**Large self-locking snap hook for scaffold lanyards**

**Who needs it**
- Scaffolders clip on and off all day, at height, with one gloved hand. They need a hook for the anchor end of a fall-arrest lanyard.
- Volume: 30,000 a year. A middle-priced product. Processes and suppliers are open.

**Use**
- One hand opens it, drops it over a tube and lets go.
- Opening takes at least two different, deliberate actions.
- It shuts and locks by itself, in whatever order the hand lets go.
- At most 20 N on any control, at the middle of the grip.

**Must fit**
- Scaffold tube of 48.3 mm (EN 39), seated with the hook locked.
- Clear opening: at least 50 mm.
- The lanyard's loop needs a closed eye of 26 mm bore, within 0.5 mm, that does not cut webbing or rope.

**Size and mass**
- At most 260 x 150 x 30 mm over everything.
- At most 550 g.

**Loads**
- A fall, limited by the lanyard's energy absorber: 6 kN.
- Proof load: 16 kN, after which it works as before.
- Breaking strength along the hook, shut and locked: at least 35 kN.
- EN 362, class T: the locked gate holds 1 kN on its face and 1.5 kN on its side. Under the face load, no more than 1 mm of gap at the nose.

**Environment**
- Outdoors all year, -30 to 60 °C, in rain and cement dust.
- It still locks with 0.5 mm of grit trapped where the gate shuts.

**Design reasoning**

## What decides the design

Four demands pull against each other: a mouth for a 48.3 mm tube, 35 kN, 550 g, and a lock worked by the hand that holds the hook. The wide mouth puts the spine far from the line of pull, so bending sizes the body. The 1 kN on the gate's face sizes the lock.

## A mouth for the tube

The gate opens inward, so a tube inside cannot push it open. Its pivot sits just above the eye and it leans 30° out to the nose. The opening, from nose to open gate, grows with the swing. At 40° it is 52 mm, which leaves a gloved hand 4 mm to aim with. At 48° it is 60.4 mm, and I take that. The bowl has a radius of 35.5 mm.

## What carries 35 kN

The spine is weakest in the hollow above the open gate's stop: 18 mm thick, 23.4 mm deep at the parting line and 22.9 mm on average after draft. Its centre lies 40 mm off the line of pull.

- **16 kN:** 16,000 x 40.4 / 1,500 mm³ + 16,000 / 410 mm² ≈ 470 MPa. That needs 7075-T6, which typically yields at about 503 MPa; the standard minimum for die forgings is only about 440 MPa.
- **Body alone, fully yielded:** 503 x 18 x 22.9² / 4 / 40.4 ≈ 29 kN. That is not enough.

So the shut gate becomes a tie across the mouth. Its line, from pivot to bridge, passes 87 mm from the spine's centre, so it must carry at least (35,000 x 40.4 - 1,190,000) / 87 ≈ 2.6 kN, or 4.3 kN if the body yields at 440 MPa. I estimate that it draws about 6 kN.

The nose ends in a key, 7.2 mm wide, that enters a closed window in the gate. Once the nose has opened by 1 to 1.5 mm, the bridge at the gate's tip bears on the key's back, which leans over it by 20° to hold it. The bridge then shears at 6,000 / (2 x 5.3 x 1.5) ≈ 380 MPa, which calls for hardened steel.

## A lock the palm can work

| Choice | Alternative | Why it loses |
|---|---|---|
| Aluminium body | Forged steel, 900 MPa yield | Equal bending strength takes 0.68 of the section at 2.8 times the density: the body goes from about 330 to 630 g |
| Gate as tie | Body alone, a third in hand | The spine needs about 30 mm of depth, 7 mm more, and the hook gets wider and heavier |
| Forging | Milling from 18 mm plate | 240 x 135 x 18 mm is 1.6 kg of plate for a 330 g body |
| Palm lever on the back | Sliding sleeve on the gate | The fingers must hold the sleeve and swing the gate together, and a long sliding fit collects dust |
| Palm lever on the back | Latch at the nose | Least gap, but the release must reach some 90 mm from the hand, and the bulk sits where the tube enters |

The palm squeezes the lever and the fingers pull the gate: two actions, one hand. Triangular wings on the gate run against two fingers on the lever. The line of force passes through the lever's pivot, so the fingers are struts and the push does not turn them aside. With 1 kN at 80.5 mm and the lock at 24.8 mm, they carry 1,000 x 80.5 / 24.8 ≈ 3.2 kN, or 1.6 kN each.

The faces overlap by 7.2 mm at a radius of 33 mm, so they clear within 7.2 / 33 rad = 12.5° of the lever's 14°.

**Grit and tolerance.** The faces lean 0.35 mm over 7.2 mm, or 2.8°. The fingers enter with a gap of about 0.6 mm and end with 0.3 mm. The tolerances of bores, lock faces and seat add up to 0.29 mm at the lock. Grit of 0.5 mm at the seat adds 0.14 mm. The worst hook then locks part-way down the ramp, with more than 4 mm engaged. The lean holds by itself at a friction of 0.05 or more.

## Shutting in any order

If the palm lets go first, the closing wings must lift the lever's fingers, so the gate spring has to win.

- **Gate spring:** 45 N at an arm of 13.9 mm gives 625 N mm shut. It peaks near 830 N mm, or 17 N at mid-gate.
- **Lever spring:** about 290 N mm at rest and 430 N mm at the stop, or 15 N at 29 mm down the pad.

I estimate that lifting the fingers takes up to 465 N mm at a friction of 0.45. A gate spring of 36 N, with 500 N mm shut, would leave 35 N mm for the drag of the pivots, and dry, dirty ones could use that up. The 45 N leave 160 N mm. The pivots are still to be kept oiled, but rain washes oil out, so the spring must be tried on dry, dusty pivots.

## Pieces that nest across the thickness

The shank is 10 mm thick. Wings and fingers share one plane, 0.4 mm off its faces. The gate is 19.8 mm wide and passes inside the lever's cheeks with 0.3 mm a side. Over the lever's rivet heads the hook is 26 mm thick.

| Piece | Material | Process | What it asks of the shape |
|---|---|---|---|
| Body | 7075-T6 | Closed-die forging, heat treatment, milling from both sides, tumbling, anodising | Flat parting, 3° draft outside and 5° in the eye, rounded edges; cutter radii at the nose |
| Gate, palm lever | 420 stainless strip, 1.5 mm | Progressive die, folding over a mandrel, sizing, hardening, tumbling, passivating | One thickness, 2.25 mm inside bends; pivot holes and lock faces finished from one zero |
| Two rivets | 304 stainless | Cold heading; tail spread after fitting | Small heads, and a shoulder so that the channel is not crushed |
| Gate spring | 301 spring wire, 1.4 mm | Coiling, stress relief | Closed ends; about 22 mm long with the gate open, clear of solid |
| Lever spring | 301 spring wire, 1.3 mm | CNC wire forming, stress relief | Room round the rivet as it winds up |

At 30,000 a year, forging and progressive dies pay for themselves. Nothing is bought finished; bar, strip and wire come in.

## Order of assembly

1. Slip the gate spring onto the tongue in the gate's channel.
2. Bring the gate over the shank from inside the mouth, the spring's foot on its peg, and swing it home over the key.
3. Push in the gate rivet.
4. Slide the lever spring into the lever, slide both onto the shank from behind and push in the lever rivet.
5. Check that the fingers drop behind the wings, then spread both tails.
6. Oil, mark, proof load and try again.

## Check against the brief

| Target | Verdict |
|---|---|
| 30,000 a year, middle price | Processes suit the volume; not costed |
| One hand, two actions | To be tested in gloves: palm, then fingers, about 85 mm apart at mid-grip |
| Shuts and locks in any order | **Missed** when thin cord or a webbing edge catches behind the key; otherwise to be tested, on dry, dusty pivots too |
| 20 N | To be tested: gate 17 N plus the drag of dry pivots; lever 15 N, before its stroke grows |
| 48.3 mm tube, 50 mm opening | Met: 60.4 mm |
| Eye 26 mm, kind to rope | Edges rounded 3.5 mm; 26 mm at its narrowest as drawn, but the forged bore has no tolerance yet: the forge or a finishing cut must hold it within 0.5 mm |
| 260 x 150 x 30 mm | Met as drawn: 236 x 132 x 26 mm; thicker strip, a longer lever stroke and any deeper spine will add to it |
| 550 g | Met as drawn: 480 g, without the thicker strip or a deeper spine |
| 6 kN fall | To be tested; well below the proof load |
| 16 kN proof | Not shown: 470 MPa nominal is under the typical yield but over the forging minimum, and the hollow of the spine and the edge of the lever's bore will yield locally. The spine must get deeper or the forge guarantee more, before the test |
| 35 kN | To be tested, with a stronger gate rivet; relies on the shut gate, and so on how a smooth nose holds it |
| 1 kN face, 1.5 kN side | To be tested, with stronger rivets |
| 1 mm gap under 1 kN | **Missed:** about 2 mm, and about 3 mm at the loosest tolerances |
| Weather, -30 to 60 °C | To be tested; all metal, no seals, channels drain. Wet cement attacks anodised aluminium, so the body needs an alkali-resistant coating, still to be chosen |
| 0.5 mm grit | Met by calculation for the lock as drawn; open for the new ramp |

The missed gap comes from a lock near the hand. Its short arm magnifies the 0.3 mm clearance to about 1 mm at the nose, and I estimate that flex adds another 1 mm. A lock further up would need longer wings and fingers, since gate and spine spread apart. So the fingers must wedge with no gap left, on a ramp that takes up 2 x 0.29 + 0.14 = 0.72 mm of tolerance and grit instead of 0.35 mm. To hold by itself it must be longer than 7.2 mm, with more lever stroke, and gate and lever need thicker strip. Both have to be worked out, at a cost in mass, thickness and perhaps lever force.

Two other weak spots remain. With the gate open, thin cord or a webbing edge can catch in the notch behind the key, which is about 7 mm wide. That can keep the gate from shutting, so the nose must be smooth inside, with its undercuts on the two sides; their hold at 6 kN has to be worked out. The gate rivet spans 3.4 mm between shank and cheek, so 6 kN in the tie bends it to about 3,000 x 4.15 / 26 ≈ 480 MPa. Soft 304 yields at about 210 MPa and heading hardens the shank little, so the rivet needs a stronger steel or a thicker shank, and the pull test must include it. The same goes for the lever's rivet, which 1 kN on the gate's face bends to about 1,600 x 5.95 / 26 ≈ 370 MPa.

## What holds up the release

The model that follows still has the loose lock, the notched nose, the 304 rivets, no coating against wet cement and the spine in doubt at proof load. All hold up the release; the new lock also needs its grit, size, mass and the gate spring's margin worked out again, and the new nose its share of the 35 kN.

design.py (build123d, millimetres) builds the pieces and their assembly, and ends with product, the parts list, where each made piece names the folder of its shop programs. Its other words: bodies: what moves as one, the first standing still; joins: how the copies of a body hold; joints: a tree, each at 0 in the pose drawn; after: joints that move first; holds_by: the pair that keeps a setting, or hand, or load; flexible: thin and springy; stops: copies that meet at the end of a range; springs: their two ends; order: each copy with the way it comes from, and how far; show: about six seconds of the product at work; stands: false if it is held, hung or bolted down; carries: the load of its use; yearly: how many are made in a year; spec: the ratings, loads, sizes and flows of such a product; turn: leaves its place by turning; tolerances: datums, sizes and fits that matter, by piece.

FILE: design.py
"""Double-action scaffold snap hook: forged body, stamped gate and palm lever, two rivets, two springs.

The hook lies flat: x to the right, y from the eye to the crown, z through the thickness.
Gate and lever are drawn about their own pivots, with y along the web.
"""
from math import acos, asin, atan2, cos, degrees, hypot, radians, sin, tan

from build123d import *


# Layout, from the centre of the eye
GATE_PIVOT, GATE_LEAN, GATE_SWING = (-11, 26), 30, 48
LEVER_PIVOT, LEVER_LEAN, LEVER_SWING = (33, 80), -4, 14
GATE_WEB, LEVER_WEB = -9.5, 9.2  # outer face of each web, from its pivot

# Thicknesses
RIM_T, BAND_T, SHANK_T = 18, 14.5, 10
GATE_T, LEVER_T = 1.5, 1.5  # strip, formed soft and then hardened
BEND = 1.5  # inside radius of every bend, in thicknesses
GATE_W, LEVER_W = 19.8, 23.4  # the lever's cheeks pass over the gate's
LOCK_FLOOR = SHANK_T / 2 + 0.4  # inner face of the wings and of the fingers, which slide on the shank's milled faces


def turned(origin, angle, x, y):
    a = radians(angle)
    return origin[0] + x * cos(a) - y * sin(a), origin[1] + x * sin(a) + y * cos(a)


def by_gate(x, y, opened=0):
    """Where a point of the gate lies on the body."""
    return turned(GATE_PIVOT, GATE_LEAN - opened, x, y)


def by_lever(x, y, pressed=0):
    """Where a point of the lever lies on the body."""
    return turned(LEVER_PIVOT, LEVER_LEAN - pressed, x, y)


def on_lever(x, y):
    """Where a point of the body lies on the lever at rest."""
    return turned((0, 0), -LEVER_LEAN, x - LEVER_PIVOT[0], y - LEVER_PIVOT[1])


# Gate spring: a coil that rocks on a horn of the shank and sits on a tongue of the gate. It gives 6 N at the nose and 12 to 17 N at the fingers.
GATE_SPRING = dict(wire=1.4, outer=10.2, active_coils=11, free_length=41, fitted_length=31)
HORN_AT, HORN_LEAN, SPRING_LEAN = (11.6, 7.6), -6, 30  # measured like the gate
CREST_R, CREST_SLOPE, PEG_T = 1.2, 40, 4.4  # the coil rocks on the crest, each side of the peg
SPRING_FOOT, SPRING_HEAD = (turned(HORN_AT, SPRING_LEAN, 0, CREST_R + y) for y in (0, GATE_SPRING["fitted_length"]))


def by_horn(x, y):
    """Where a point of the horn lies on the body."""
    return by_gate(*turned(HORN_AT, HORN_LEAN, x, y))


# Body. Outlines are circles (x, y, radius) joined by tangents; a negative radius is hollow.
EYE_D, EYE_R, EYE_ROUND = 26, 22.5, 3.5
DRAFT, EYE_DRAFT, EDGE_R = 3, 5, 2.2
NOSE_OUT, NOSE_IN, NOSE_END, NOSE_R = -14.3, -5, 85.5, 3.5  # measured like the gate
RIB_TOP = -6.2  # the forging dips behind the key, where the notch is cut
LEVER_TOP, LEVER_FOOT = 13.3, -58.5  # the ends of the lever's web
STOP_R, RELIEF_R, BRIDGE_ROOM = 15, 40, 2  # the back of the shank
OUTLINE = [
    (0, 0, EYE_R),
    (29.5, 13.5, 3.5),  # heel
    (26, 22, -5),
    (*by_lever(LEVER_WEB - LEVER_T - STOP_R, -46, LEVER_SWING), STOP_R),  # ends the lever's stroke
    (*by_lever(LEVER_WEB - LEVER_T - BRIDGE_ROOM + RELIEF_R, -20, LEVER_SWING), -RELIEF_R),  # seat of the lever spring
    (*LEVER_PIVOT, 6.9),
    (46.4, 89.1, -6),  # the lever at rest lies just above this hollow
    (32.3, 100.6, 12),
    (-0.3, 156, 57.2),  # crown
    (*by_gate(NOSE_OUT + 8, 101.8), 8),
    (*by_gate(NOSE_OUT + NOSE_R, NOSE_END + NOSE_R), NOSE_R),
    (*by_gate(NOSE_IN - NOSE_R, 92.5), NOSE_R),  # the key, with a ramp that sheds rope
    (*by_gate(RIB_TOP + 6, 99), -6),
    (-7, 154, -35.5),  # bowl, for 48.3 scaffold tube to EN 39
    (39.5, 126.5, 15),
    (7.5, 118.5, -17),
    (19.3, 96.5, 6.5),  # the open gate stops below this shoulder
    (21.8, 63.3, 20),
    (-2.2, 47.8, -4),  # room for the gate spring
    (*by_horn(0.5, 0.5), 4.7),  # horn
    (*by_gate(4.9, 11.5), -3),
    (*by_gate(-8.5, 5.3), 3.2),  # lug under the end of the gate's web
    (-29, 14, -9),
]
# Where the face is lower than the rim: the outer band round the crown, and the shank below the wavy step
BAND = [(-8.5, 152, -45.5), (40.5, 123.5, 8), (75, 96.5, 8), (80, 230, 8), (-85, 230, 8), (-81, 143, 8)]
BAND_WALL, BAND_FOOT_R, BAND_CREST_R = 68, 3, 4
SHANK = [(13.5, 93.9, -5.5), (-5, 86, 4), (-40, 30, 4), (-40, -40, 4), (60, -40, 4), (60, 91, 4), (43, 107, -12), (28.5, 93.5, 6)]
STEP_WALL, STEP_FOOT_R, STEP_CREST_R = 7, 1.5, 3
PAD_AT, PAD_SIZE, PAD_R, PAD_LEAN, PAD_H = (47.3, 143.5), (7.5, 9), 2.5, -11, 0.4  # takes the lot stamp

# Machined features of the body
SEAT_END = 104.5  # the seat of the gate's tip
KEY_T, RIB_T, KEY_LEAD = 7.2, 3.6, 1.2  # the key, the rib behind it, and the chamfers that guide the gate over the key
KEY_BACK, KEY_HOOK, NECK_R = 93, 20, 1.6  # the key's shoulder leans over the bridge at the gate's tip
NECK_RELIEF, RIB_START = 0.3, 101.8  # the bridge lies in a notch between key and rib, clear of its floor
SHOULDER = [(x, KEY_BACK + (x - GATE_WEB) * tan(radians(KEY_HOOK)), r) for x, r in ((0, 0), (GATE_WEB - NECK_RELIEF, NECK_R))]
NECK, NOTCH = (SHOULDER + [(x, end, r) for x, _, r in SHOULDER[::-1]] for end in (SEAT_END, RIB_START))
HORN = [(-11, 3.2, 0), (-3.8, -4, 1.6), (0, 6.3, 1), (2, 0.9, 2), (-0.2, -3.9, 1.6), (6, -2.6, 5.5), (10, 6.4, 0)]  # the peg, and room for the coil's rim
CREST = [(x, CREST_R / cos(radians(CREST_SLOPE)) - abs(x) * tan(radians(CREST_SLOPE)), r) for x, r in ((-3.5, 0), (0, CREST_R), (3.5, 0))]
BORE_D = 6.5

# Gate. Profiles are corners (x, y, radius).
GATE_FOOT, GATE_TIP, WEB_START, WEB_NOTCH = -5.6, 100.5, 9.5, -7.7
GATE_JOGGLE_AT, GATE_JOGGLE_ANGLE = 5.4, 44
LOCK_AT, LOCK_FROM, LOCK_TO, LOCK_GAP = 32, 21.2, 28.4, 0.3
LOCK_R, LOCK_BOW = 33, 0.25  # the lock faces are arcs round the lever's pivot
LOCK_RAMP = 0.35  # both lean by under 3 degrees, which locks itself: the finger enters with this much more gap, and takes it up as it drops
LOCK = [(LOCK_AT + LOCK_BOW + LOCK_RAMP / 2, LOCK_FROM, 0.8), (LOCK_AT, (LOCK_FROM + LOCK_TO) / 2, LOCK_R), (LOCK_AT + LOCK_BOW - LOCK_RAMP / 2, LOCK_TO, 0.8)]
GATE_SIDE = [(-12, WEB_START, 0), (WEB_NOTCH, WEB_START, 1.5), (WEB_NOTCH, GATE_FOOT, 1), (10.3, GATE_FOOT, 3), *LOCK,
             (27.5, 32.7, 12), (5.1, 33.3, 14), (-2.2, GATE_TIP, 3.5), (-12, GATE_TIP, 0)]
KEY_PLAY, KEY_SLACK, WINDOW_R = 1, 2.2, 1.5  # of the window, across and along; its bridge ties the nose once the slack is taken up
WINDOW = [(KEY_T / 2 + KEY_PLAY, y, WINDOW_R) for y in (NOSE_END - KEY_PLAY, KEY_BACK + KEY_SLACK)]  # half of it: across, along, radius
SEATED = (GATE_WEB, (NOSE_END + KEY_BACK) / 2, KEY_T / 2 + KEY_PLAY + 0.8)  # where the web lies on the seat, beside the window
TONGUE_W, TONGUE_NOSE = 9.2, [(3.5, 0), (3.5, 3), (2, 10)]  # lanced from the web; half of the nose that enters the spring
TONGUE_L = (SPRING_HEAD[0] - GATE_WEB - GATE_T / 2) / sin(radians(SPRING_LEAN))
TONGUE_ROOT = turned(SPRING_HEAD, SPRING_LEAN, 0, TONGUE_L)
TONGUE_BEND = (BEND + 0.5) * GATE_T * tan(radians(SPRING_LEAN / 2))  # from the root to each end of its bend
LANCE = [(TONGUE_W / 2, TONGUE_ROOT[1] + TONGUE_BEND), *((x, TONGUE_ROOT[1] - TONGUE_L - y) for x, y in ((TONGUE_W / 2, 0), *TONGUE_NOSE))]
RIB_H = 0.7
WING_RIB = (24, 23.4), 9, 21.2, 3.6  # middle, angle, length and width of its top; open at the lock face, clear of the joggle

# Palm lever
LEVER_JOGGLE_AT, LEVER_JOGGLE_LEAN, LEVER_JOGGLE_ANGLE = -7.2, -13, 62
FINGER_END = [(*on_lever(*by_gate(x + LOCK_GAP, y)), r) for x, y, r in LOCK[::-1]]
LEVER_SIDE = [(12, LEVER_FOOT, 0), (12, LEVER_TOP, 0), (-9.3, LEVER_TOP, 0), *FINGER_END, (-10.9, -13.6, 2.2), (-12.4, -28, 30),
              (-23.5, -57.5, 8.5), (-13, -61.7, 8), (4, -61.5, 3), (7.5, LEVER_FOOT, 0)]
FINGER_RIB = (-24.3, -16.3), 36, 11.4, 3.2  # open at the lock face, clear of the joggle
DIMPLE_AT, DIMPLE_D, DIMPLE_H = (-6.4, -57.6), 3.5, 1  # clear of the edge

# Rivets
HEAD_D, HEAD_H, HEAD_RIM = 7.6, 1.3, 0.4
TAIL_HOLE_D, SPREAD_D, RIVET_PLAY, RIVET_LEAD = 5, 7.4, 0.08, (0.3, 0.6)  # the cone at the shoulder leads the shank into the bores
RIVET_D, TAIL_D = BORE_D - RIVET_PLAY, TAIL_HOLE_D - RIVET_PLAY

# Lever spring, about its pivot. tip and bridge: the wire's centre; coil: the z of its two ends; preload: degrees wound up at rest.
# It gives 10 to 15 N at the middle of the palm pad. The tips end short of the bridge, which comes up to the web.
LEVER_SPRING = dict(wire=1.3, radius=5.3, turns=2, tip=(7.05, -15), coil=(5.85, 9.3), bridge=(1.37, -20.8), preload=30)
BRIDGE_R, PITCH_IN = 1.6, 3  # a coil takes up its pitch over these degrees


def belt(circles, z=0):
    """The face inside the tangents that run round the circles."""
    spans = []
    for a, b in zip(circles, circles[1:] + circles[:1]):
        way = atan2(b[1] - a[1], b[0] - a[0]) - asin((b[2] - a[2]) / hypot(b[0] - a[0], b[1] - a[1]))
        spans.append([(x + r * sin(way), y - r * cos(way), z) for x, y, r in (a, b)])
    with BuildLine() as rim:
        for (start, end), (following, _) in zip(spans, spans[1:] + spans[:1]):
            TangentArc(end, following, tangent=Line(start, end) % 1)
    return Face(Wire(rim.edges()))


def rounded(corners, close=True):
    """A wire through corners (x, y, radius)."""
    with BuildLine() as line:
        FilletPolyline([c[:2] for c in corners], radius=[c[2] for c in (corners if close else corners[1:-1])], close=close)
    return line.wire()


def both_halves(half):
    """The corners of a shape that is symmetric about x = 0."""
    return half + [(-x, *rest) for x, *rest in half[::-1]]


def hollow(circles, thickness, wall, foot_r):
    """What is missing from one face of the body where it is thinner than the rim."""
    with BuildPart() as room:
        extrude(belt(circles, RIM_T / 2), amount=(RIM_T - thickness) / 2, dir=(0, 0, -1))
        draft(room.faces().sort_by(Axis.Z)[1:-1], Plane.XY.offset(RIM_T / 2), -wall)
        fillet(room.edges().group_by(Axis.Z)[0], foot_r)
    return room.part


def make_forging():
    with BuildPart() as forging:
        extrude(belt(OUTLINE), amount=RIM_T / 2, dir=(0, 0, 1))
        draft(forging.faces().sort_by(Axis.Z)[1:-1], Plane.XY, DRAFT)
        # Thinner outer band, and flat shank
        for circles, *sizes, crest_r in ((BAND, BAND_T, BAND_WALL, BAND_FOOT_R, BAND_CREST_R), (SHANK, SHANK_T, STEP_WALL, STEP_FOOT_R, STEP_CREST_R)):
            add(hollow(circles, *sizes), mode=Mode.SUBTRACT)
            crest = belt(circles, RIM_T / 2).outer_wire()
            fillet(forging.edges().filter_by(lambda e: crest.distance_to(e @ 0.5) < 1e-3), crest_r)
        # Rounded edge all round
        flanks = forging.faces().filter_by(lambda f: f.bounding_box().min.Z < 0.1 < f.bounding_box().max.Z)
        fillet(flanks.edges().filter_by(lambda e: e.bounding_box().min.Z > 1), EDGE_R)
        # Eye, rounded for rope and webbing
        Cone(EYE_D / 2, EYE_D / 2 + SHANK_T * tan(radians(EYE_DRAFT)), SHANK_T, align=(Align.CENTER, Align.CENTER, Align.MIN), mode=Mode.SUBTRACT)
        fillet(forging.edges(Select.LAST).filter_by(GeomType.CIRCLE).sort_by(Axis.Z)[-1], EYE_ROUND)
        # Pad on the band
        with BuildSketch(Plane.XY.offset(BAND_T / 2)):
            with Locations(PAD_AT):
                RectangleRounded(*PAD_SIZE, PAD_R, rotation=PAD_LEAN)
        extrude(amount=PAD_H, taper=30)
        mirror(about=Plane.XY)
    return forging.part


def make_body():
    nose = Plane(Location((*GATE_PIVOT, 0), GATE_LEAN))
    horn = Plane(Location((*by_horn(0, 0), 0), GATE_LEAN + HORN_LEAN))
    with BuildPart() as body:
        add(make_forging())
        for side in (1, -1):
            # Seat for the gate's tip, which leaves the key; the neck behind it, which leaves the rib; the notch; the crest beside the peg
            seat = [(GATE_WEB, NOSE_END - 5, 0), (0, NOSE_END - 5, 0), (0, SEAT_END - 5, 0), (GATE_WEB, SEAT_END - 5, 0)]
            for plane, t, corners in ((nose, KEY_T, seat), (nose, RIB_T, NECK), (nose, 0, NOTCH), (horn, PEG_T, [*CREST, (3.5, 6, 0), (-3.5, 6, 0)])):
                with BuildSketch(plane.offset(side * t / 2)):
                    make_face(rounded(corners))
                extrude(amount=RIM_T, dir=(0, 0, side), mode=Mode.SUBTRACT)
            # Chamfer on the key
            with BuildSketch(nose * Plane.XZ.offset(-NOSE_END)):
                Polygon(*((NOSE_IN + x, side * (KEY_T / 2 - z)) for x, z in ((-KEY_LEAD, 0), (0, KEY_LEAD), (0, 0))[::side]), align=None)
            extrude(amount=NOSE_END - SEAT_END, mode=Mode.SUBTRACT)
        # Peg for the gate spring
        with BuildSketch(horn):
            make_face(rounded([*HORN, (0, 10, 0)]))
        extrude(amount=SHANK_T, both=True, mode=Mode.SUBTRACT)
        # Pivot bores
        with Locations(GATE_PIVOT, LEVER_PIVOT):
            Hole(BORE_D / 2)
    return body.part


def folded(section, profile, t):
    """Sheet whose outer face has this section (x, z, radius) and, seen along z, this profile."""
    endless = Shell.extrude(Plane.XZ.offset(200) * rounded(section, close=False), (0, 400, 0))
    prism = Solid.extrude(Pos(Z=-LEVER_W) * profile, (0, 0, 2 * LEVER_W))
    skin = Shell([face for strip in endless.faces() for face in (strip & prism).faces()])
    return Solid.thicken(skin, -t * skin.faces().sort_by(Axis.Z)[-1].normal_at().Z)


def channel(half):
    """The whole section, from the corners of its near half."""
    return half[::-1] + [(x, -z, r) for x, z, r in half]


def joggle(start, angle, width, t, way):
    """The corners of the step from a cheek down to the shank, and of the flat beyond it."""
    first, low = start + way * (BEND + 1) * t * tan(radians(angle / 2)), LOCK_FLOOR + t
    return [(first, width / 2, (BEND + 1) * t), (first + way * (width / 2 - low) / tan(radians(angle)), low, BEND * t), (way * 40, low, 0)]


def emboss(middle, angle, length, width, height, inner, t, profile):
    """A rib (height > 0) or a dimple, by its flat top, in both sides of a channel, as far as their profile goes: what it adds, then what it hollows."""
    for z, mode in zip((inner + t, inner) if height > 0 else (inner, inner + t), (Mode.ADD, Mode.SUBTRACT)):
        with BuildPart() as form:
            for level, walls in ((z, 2 * abs(height)), (z + height, 0)):
                with BuildSketch(Location((*middle, level), angle)):
                    SlotOverall(length + walls, width + walls) if length > width else Circle((width + walls) / 2)
            loft(ruled=True)
            if mode == Mode.ADD:
                extrude(profile, amount=LEVER_W, dir=(0, 0, 1), mode=Mode.INTERSECT)
        yield [form.part, form.part.mirror(Plane.XY)], mode


def pivot_holes(width):
    """The near cheek takes the rivet's shank, the far one its tail."""
    return [Solid.make_cylinder(d / 2, width, Plane((0, 0, 0), z_dir=(0, 0, way))) for d, way in ((BORE_D, 1), (TAIL_HOLE_D, -1))]


def make_gate():
    side = Face(rounded(GATE_SIDE))
    section = channel([(GATE_WEB, GATE_W / 2, (BEND + 1) * GATE_T), *joggle(GATE_JOGGLE_AT, GATE_JOGGLE_ANGLE, GATE_W, GATE_T, 1)])
    with BuildPart() as gate:
        # Web, cheeks and wings
        add(folded(section, side, GATE_T))
        for ribs, mode in emboss(*WING_RIB, RIB_H, LOCK_FLOOR, GATE_T, side):
            add(ribs, mode=mode)
        # Window for the key, and the opening that the tongue leaves
        with BuildSketch(Plane((GATE_WEB, 0, 0), x_dir=(0, 0, -1), z_dir=(1, 0, 0))):
            make_face(rounded(both_halves(WINDOW)))
            Polygon(*both_halves(LANCE)[::-1], align=None)
        extrude(amount=GATE_T, dir=(1, 0, 0), mode=Mode.SUBTRACT)
        # Tongue for the spring
        with BuildSketch():
            trace(rounded([(TONGUE_ROOT[0], LANCE[0][1] + 1, 0), (*TONGUE_ROOT, (BEND + 0.5) * GATE_T), (*SPRING_HEAD, 0)], close=False), GATE_T)
        extrude(amount=TONGUE_W / 2, both=True)
        with BuildSketch(Plane(SPRING_HEAD, x_dir=(0, 0, 1), z_dir=turned((0, 0), SPRING_LEAN, 1, 0))):
            Polygon(*both_halves(TONGUE_NOSE), align=None)
        extrude(amount=GATE_T / 2, both=True)
        add(pivot_holes(GATE_W), mode=Mode.SUBTRACT)
    return gate.part


def make_lever():
    side, lean, front = Face(rounded(LEVER_SIDE)), Rot(Z=LEVER_JOGGLE_LEAN), Pos(-20, 0) * Face.make_rect(40, 80)
    section = channel([(LEVER_WEB, LEVER_W / 2, (BEND + 1) * LEVER_T), (-40, LEVER_W / 2, 0)])
    step = [(0, LEVER_W / 2, 0), *joggle(LEVER_JOGGLE_AT, LEVER_JOGGLE_ANGLE, LEVER_W, LEVER_T, -1)]
    with BuildPart() as lever:
        # Palm pad and cheeks
        add(folded(section, (side - lean * front).face(), LEVER_T))
        for dimples, mode in emboss(DIMPLE_AT, 0, DIMPLE_D, DIMPLE_D, -DIMPLE_H, LEVER_W / 2 - LEVER_T, LEVER_T, side):
            add(dimples, mode=mode)
        # Fingers, stepped down into the planes of the gate's wings
        finger = lean * folded(step, (lean.inverse() * side & front).face(), LEVER_T)
        add([finger, finger.mirror(Plane.XY)])
        for ribs, mode in emboss(*FINGER_RIB, RIB_H, LOCK_FLOOR, LEVER_T, side):
            add(ribs, mode=mode)
        add(pivot_holes(LEVER_W), mode=Mode.SUBTRACT)
    return lever.part


def make_rivet(width, t):
    """A shoulder rivet as set: the tail clamps the far cheek against the shoulder, and the shank turns in the body."""
    near, far, shoulder = width / 2, -width / 2, t - width / 2
    with BuildPart() as rivet:
        with BuildSketch(Plane.XZ):
            with BuildLine():
                stem = Polyline((HEAD_D / 2, near + HEAD_RIM), (HEAD_D / 2, near), (RIVET_D / 2, near),
                                (RIVET_D / 2, shoulder + RIVET_LEAD[1]), (RIVET_D / 2 - RIVET_LEAD[0], shoulder),
                                (TAIL_D / 2, shoulder), (TAIL_D / 2, far), (SPREAD_D / 2, far), (SPREAD_D / 2, far - HEAD_RIM))
                axis = Line((0, near + HEAD_H), (0, far - HEAD_H))
                for end in (0, 1):
                    TangentArc(axis @ end, stem @ end, tangent=(1, 0))
            make_face()
        revolve(axis=Axis.Z)
    return rivet.part


def make_gate_rivet():
    return make_rivet(GATE_W, GATE_T)


def make_lever_rivet():
    return make_rivet(LEVER_W, LEVER_T)


def winding(radius, turns, tip, bridge):
    """Where the tip's leg meets the coil, and how far the wire is wound from there to the bridge's leg, in degrees."""
    start = degrees(atan2(tip[1], tip[0]) + acos(radius / hypot(*tip)))
    end = degrees(atan2(bridge[1], bridge[0]) - acos(radius / hypot(*bridge)))
    return start, (end - start) % 360 + 360 * turns


def torsion_spring(wire, radius, turns, tip, coil, bridge, **_):
    """A double torsion spring: the tips press on the web, the coils sit on the rivet, the bridge lies across the shank's edge."""
    start, wound = winding(radius, turns, tip, bridge)
    steps = 2 * round(wound / 60)
    angles = [0, *(PITCH_IN + (wound - 2 * PITCH_IN) * k / steps for k in range(steps + 1)), wound]
    coils = [(*turned((0, 0), start + a, radius, 0), coil[0] + (coil[1] - coil[0]) * min(max((a - PITCH_IN / 2) / (wound - PITCH_IN), 0), 1)) for a in angles]
    with BuildPart() as spring:
        with BuildLine() as path:
            last = Line((*tip, coil[0]), coils[0])
            for point in coils[1:]:
                last = TangentArc(last @ 1, point, tangent=last % 1)
            FilletPolyline(coils[-1], (*bridge, coil[1]), (*bridge, 0), radius=BRIDGE_R)
            mirror(about=Plane.XY)
        with BuildSketch(Plane(path.wire() @ 0, z_dir=path.wire() % 0)):
            Circle(wire / 2)
        sweep(path=path.wire(), clean=False)
    return spring.part

def make_gate_spring():
    with BuildPart() as spring:
        with BuildSketch():
            Circle(GATE_SPRING["outer"] / 2)
            Circle(GATE_SPRING["outer"] / 2 - GATE_SPRING["wire"], mode=Mode.SUBTRACT)
        extrude(amount=GATE_SPRING["fitted_length"])
    return spring.part


def make_lever_spring():
    return torsion_spring(**LEVER_SPRING)


def standing(x, y, z=0):
    """Where a point of the body lies when the hook stands on its eye."""
    return [x, -z, y + EYE_R]


def way(lean, x, y):
    """Where a direction of the gate or the lever points when the hook stands on its eye."""
    x, y = turned((0, 0), lean, x, y)
    return [x, 0, y]

if __name__ == "__main__":
    upright = Location(standing(0, 0), (90, 0, 0))
    at_gate = upright * Location((*GATE_PIVOT, 0), GATE_LEAN)
    at_lever = upright * Location((*LEVER_PIVOT, 0), LEVER_LEAN)
    assembly = Compound(children=[
        upright * make_body(),  # Body-1
        at_gate * make_gate(),  # Gate-1
        at_gate * Location((*SPRING_FOOT, 0), SPRING_LEAN) * Rot(X=-90) * make_gate_spring(),  # Gate spring-1
        at_gate * make_gate_rivet(),  # Gate rivet-1
        at_lever * make_lever(),  # Palm lever-1
        at_lever * make_lever_spring(),  # Lever spring-1
        at_lever * make_lever_rivet(),  # Lever rivet-1
    ])

HARDENED = {"material": "stainless steel 420", "finish": "stainless steel"}
RIVET = {"material": "stainless steel 304", "finish": "stainless steel", "set": True}
SPRING_WIRE = {"material": "stainless spring steel 301", "finish": "stainless steel"}
product = {
    "name": "Scaffold snap hook",
    "yearly": 30000,
    "pieces": {
        "Body": {"folder": "body", "material": "aluminium 7075-T6", "finish": "#c81e2d anodised aluminium"},
        "Gate": {"folder": "gate", **HARDENED},
        "Palm lever": {"folder": "lever", **HARDENED},
        "Gate rivet": {"folder": "gate_rivet", **RIVET},
        "Lever rivet": {"folder": "lever_rivet", **RIVET},
        "Gate spring": {"folder": "gate_spring", **SPRING_WIRE},
        "Lever spring": {"folder": "lever_spring", **SPRING_WIRE, "flexible": True},
    },
    "bodies": {"body": ["Body-1"], "gate": ["Gate-1", "Gate rivet-1", "Gate spring-1"], "lever": ["Palm lever-1", "Lever rivet-1"]},
    "joins": [["Gate rivet-1", "Gate-1", "stake"], ["Lever rivet-1", "Palm lever-1", "stake"]],
    "joints": [
        {"name": "unlock", "type": "hinge", "on": "body", "moves": "lever", "at": standing(*LEVER_PIVOT), "axis": [0, 1, 0], "range": [0, LEVER_SWING]},
        # The lever is needed only to start the gate, and may be let go while it is open
        {"name": "open", "type": "hinge", "on": "body", "moves": "gate", "at": standing(*GATE_PIVOT), "axis": [0, 1, 0], "range": [0, GATE_SWING],
         "after": {"unlock": LEVER_SWING}, "holds_by": ["Palm lever-1", "Gate-1"]},
    ],
    "stops": [
        {"joint": "unlock", "at": 0, "between": ["Palm lever-1", "Body-1"]},
        {"joint": "unlock", "at": LEVER_SWING, "between": ["Palm lever-1", "Body-1"]},
        {"joint": "open", "at": 0, "between": ["Gate-1", "Body-1"]},
        {"joint": "open", "at": GATE_SWING, "between": ["Gate-1", "Body-1"]},
    ],
    "springs": [
        {"copy": "Gate spring-1", "from": ["body", standing(*by_gate(*SPRING_FOOT))], "to": ["gate", standing(*by_gate(*SPRING_HEAD))]},
        {"copy": "Lever spring-1", "from": ["body", standing(*by_lever(*LEVER_SPRING["bridge"]))], "to": ["lever", standing(*by_lever(*LEVER_SPRING["tip"]))]},
    ],
    "order": [  # the springs are drawn as fitted; the lever's channel holds its coils round the bore, so that the rivet needs no slave pin
        {"put": ["Body-1"]},
        {"group": "sprung gate", "steps": [{"put": ["Gate-1"]}, {"put": ["Gate spring-1"], "from": way(GATE_LEAN + SPRING_LEAN, 0, -1), "travel": 45}]},
        {"put": ["@sprung gate"], "turn": {"at": standing(*GATE_PIVOT), "axis": [0, 1, 0], "angle": GATE_LEAN}, "path": [[0, 0, 26], [-22, 0, 0], [0, -30, 0]]},
        {"put": ["Gate rivet-1"], "from": [0, -1, 0], "travel": 30},
        {"group": "sprung lever", "steps": [{"put": ["Palm lever-1"]}, {"put": ["Lever spring-1"], "path": [way(LEVER_LEAN, 0, -31), way(LEVER_LEAN, -45, 0)]}]},
        {"put": ["@sprung lever"], "from": [1, 0, -0.3], "travel": 50},
        {"put": ["Lever rivet-1"], "from": [0, -1, 0], "travel": 30},
    ],
    "show": [
        {"move": {"unlock": LEVER_SWING}, "seconds": 1},
        {"move": {"open": GATE_SWING}, "seconds": 2},
        {"move": {"open": 0}, "seconds": 2},
        {"move": {"unlock": 0}, "seconds": 1},
    ],
    "tolerances": {  # the sizes that set the gap at the lock, after hardening; seat and web count by a third, and all together take 0.29 mm at most
        "Body": {"features": [*({"at": [*at, 0], "size": "H7", "position": 0.05} for at in (GATE_PIVOT, LEVER_PIVOT)),
                              *({"at": [*by_gate(*SEATED[:2]), side * SEATED[2]], "place": 0.05} for side in (1, -1))]},
        "Gate": {"features": [{"at": [*LOCK[1][:2], LOCK_FLOOR + GATE_T], "place": 0.04}, {"at": list(SEATED), "place": 0.3}]},
        "Palm lever": {"features": [{"at": [*FINGER_END[1][:2], LOCK_FLOOR + LEVER_T], "place": 0.04}]},
    },
    "stands": False,
    "carries": [{"on": ["Body-1"], "newtons": 35000}],  # the breaking strength, between eye and crown; an arrested fall gives 6 kN
    "spec": {
        "size": [236, 132, 26],
        "grams": 480,
        "use": "held, outdoor",
        "celsius": [-30, 60],
        "drop_mm": 2000,
        "loads": [
            {"on": "Body-1", "newtons": 35000, "way": [0, 0, -1], "at": standing(0, -EYE_D / 2)},  # breaking strength; the tube in the crown holds against it
            {"on": "Gate-1", "newtons": 1000, "way": way(GATE_LEAN, 1, 0), "at": standing(*by_gate(GATE_WEB, NOSE_END - 5))},  # EN 362, gate face, next to the nose
            {"on": "Gate-1", "newtons": 1500, "way": [0, 1, 0], "at": standing(*by_gate(-4, GATE_TIP / 2), GATE_W / 2)},  # EN 362, gate side, midway
        ],
    },
}
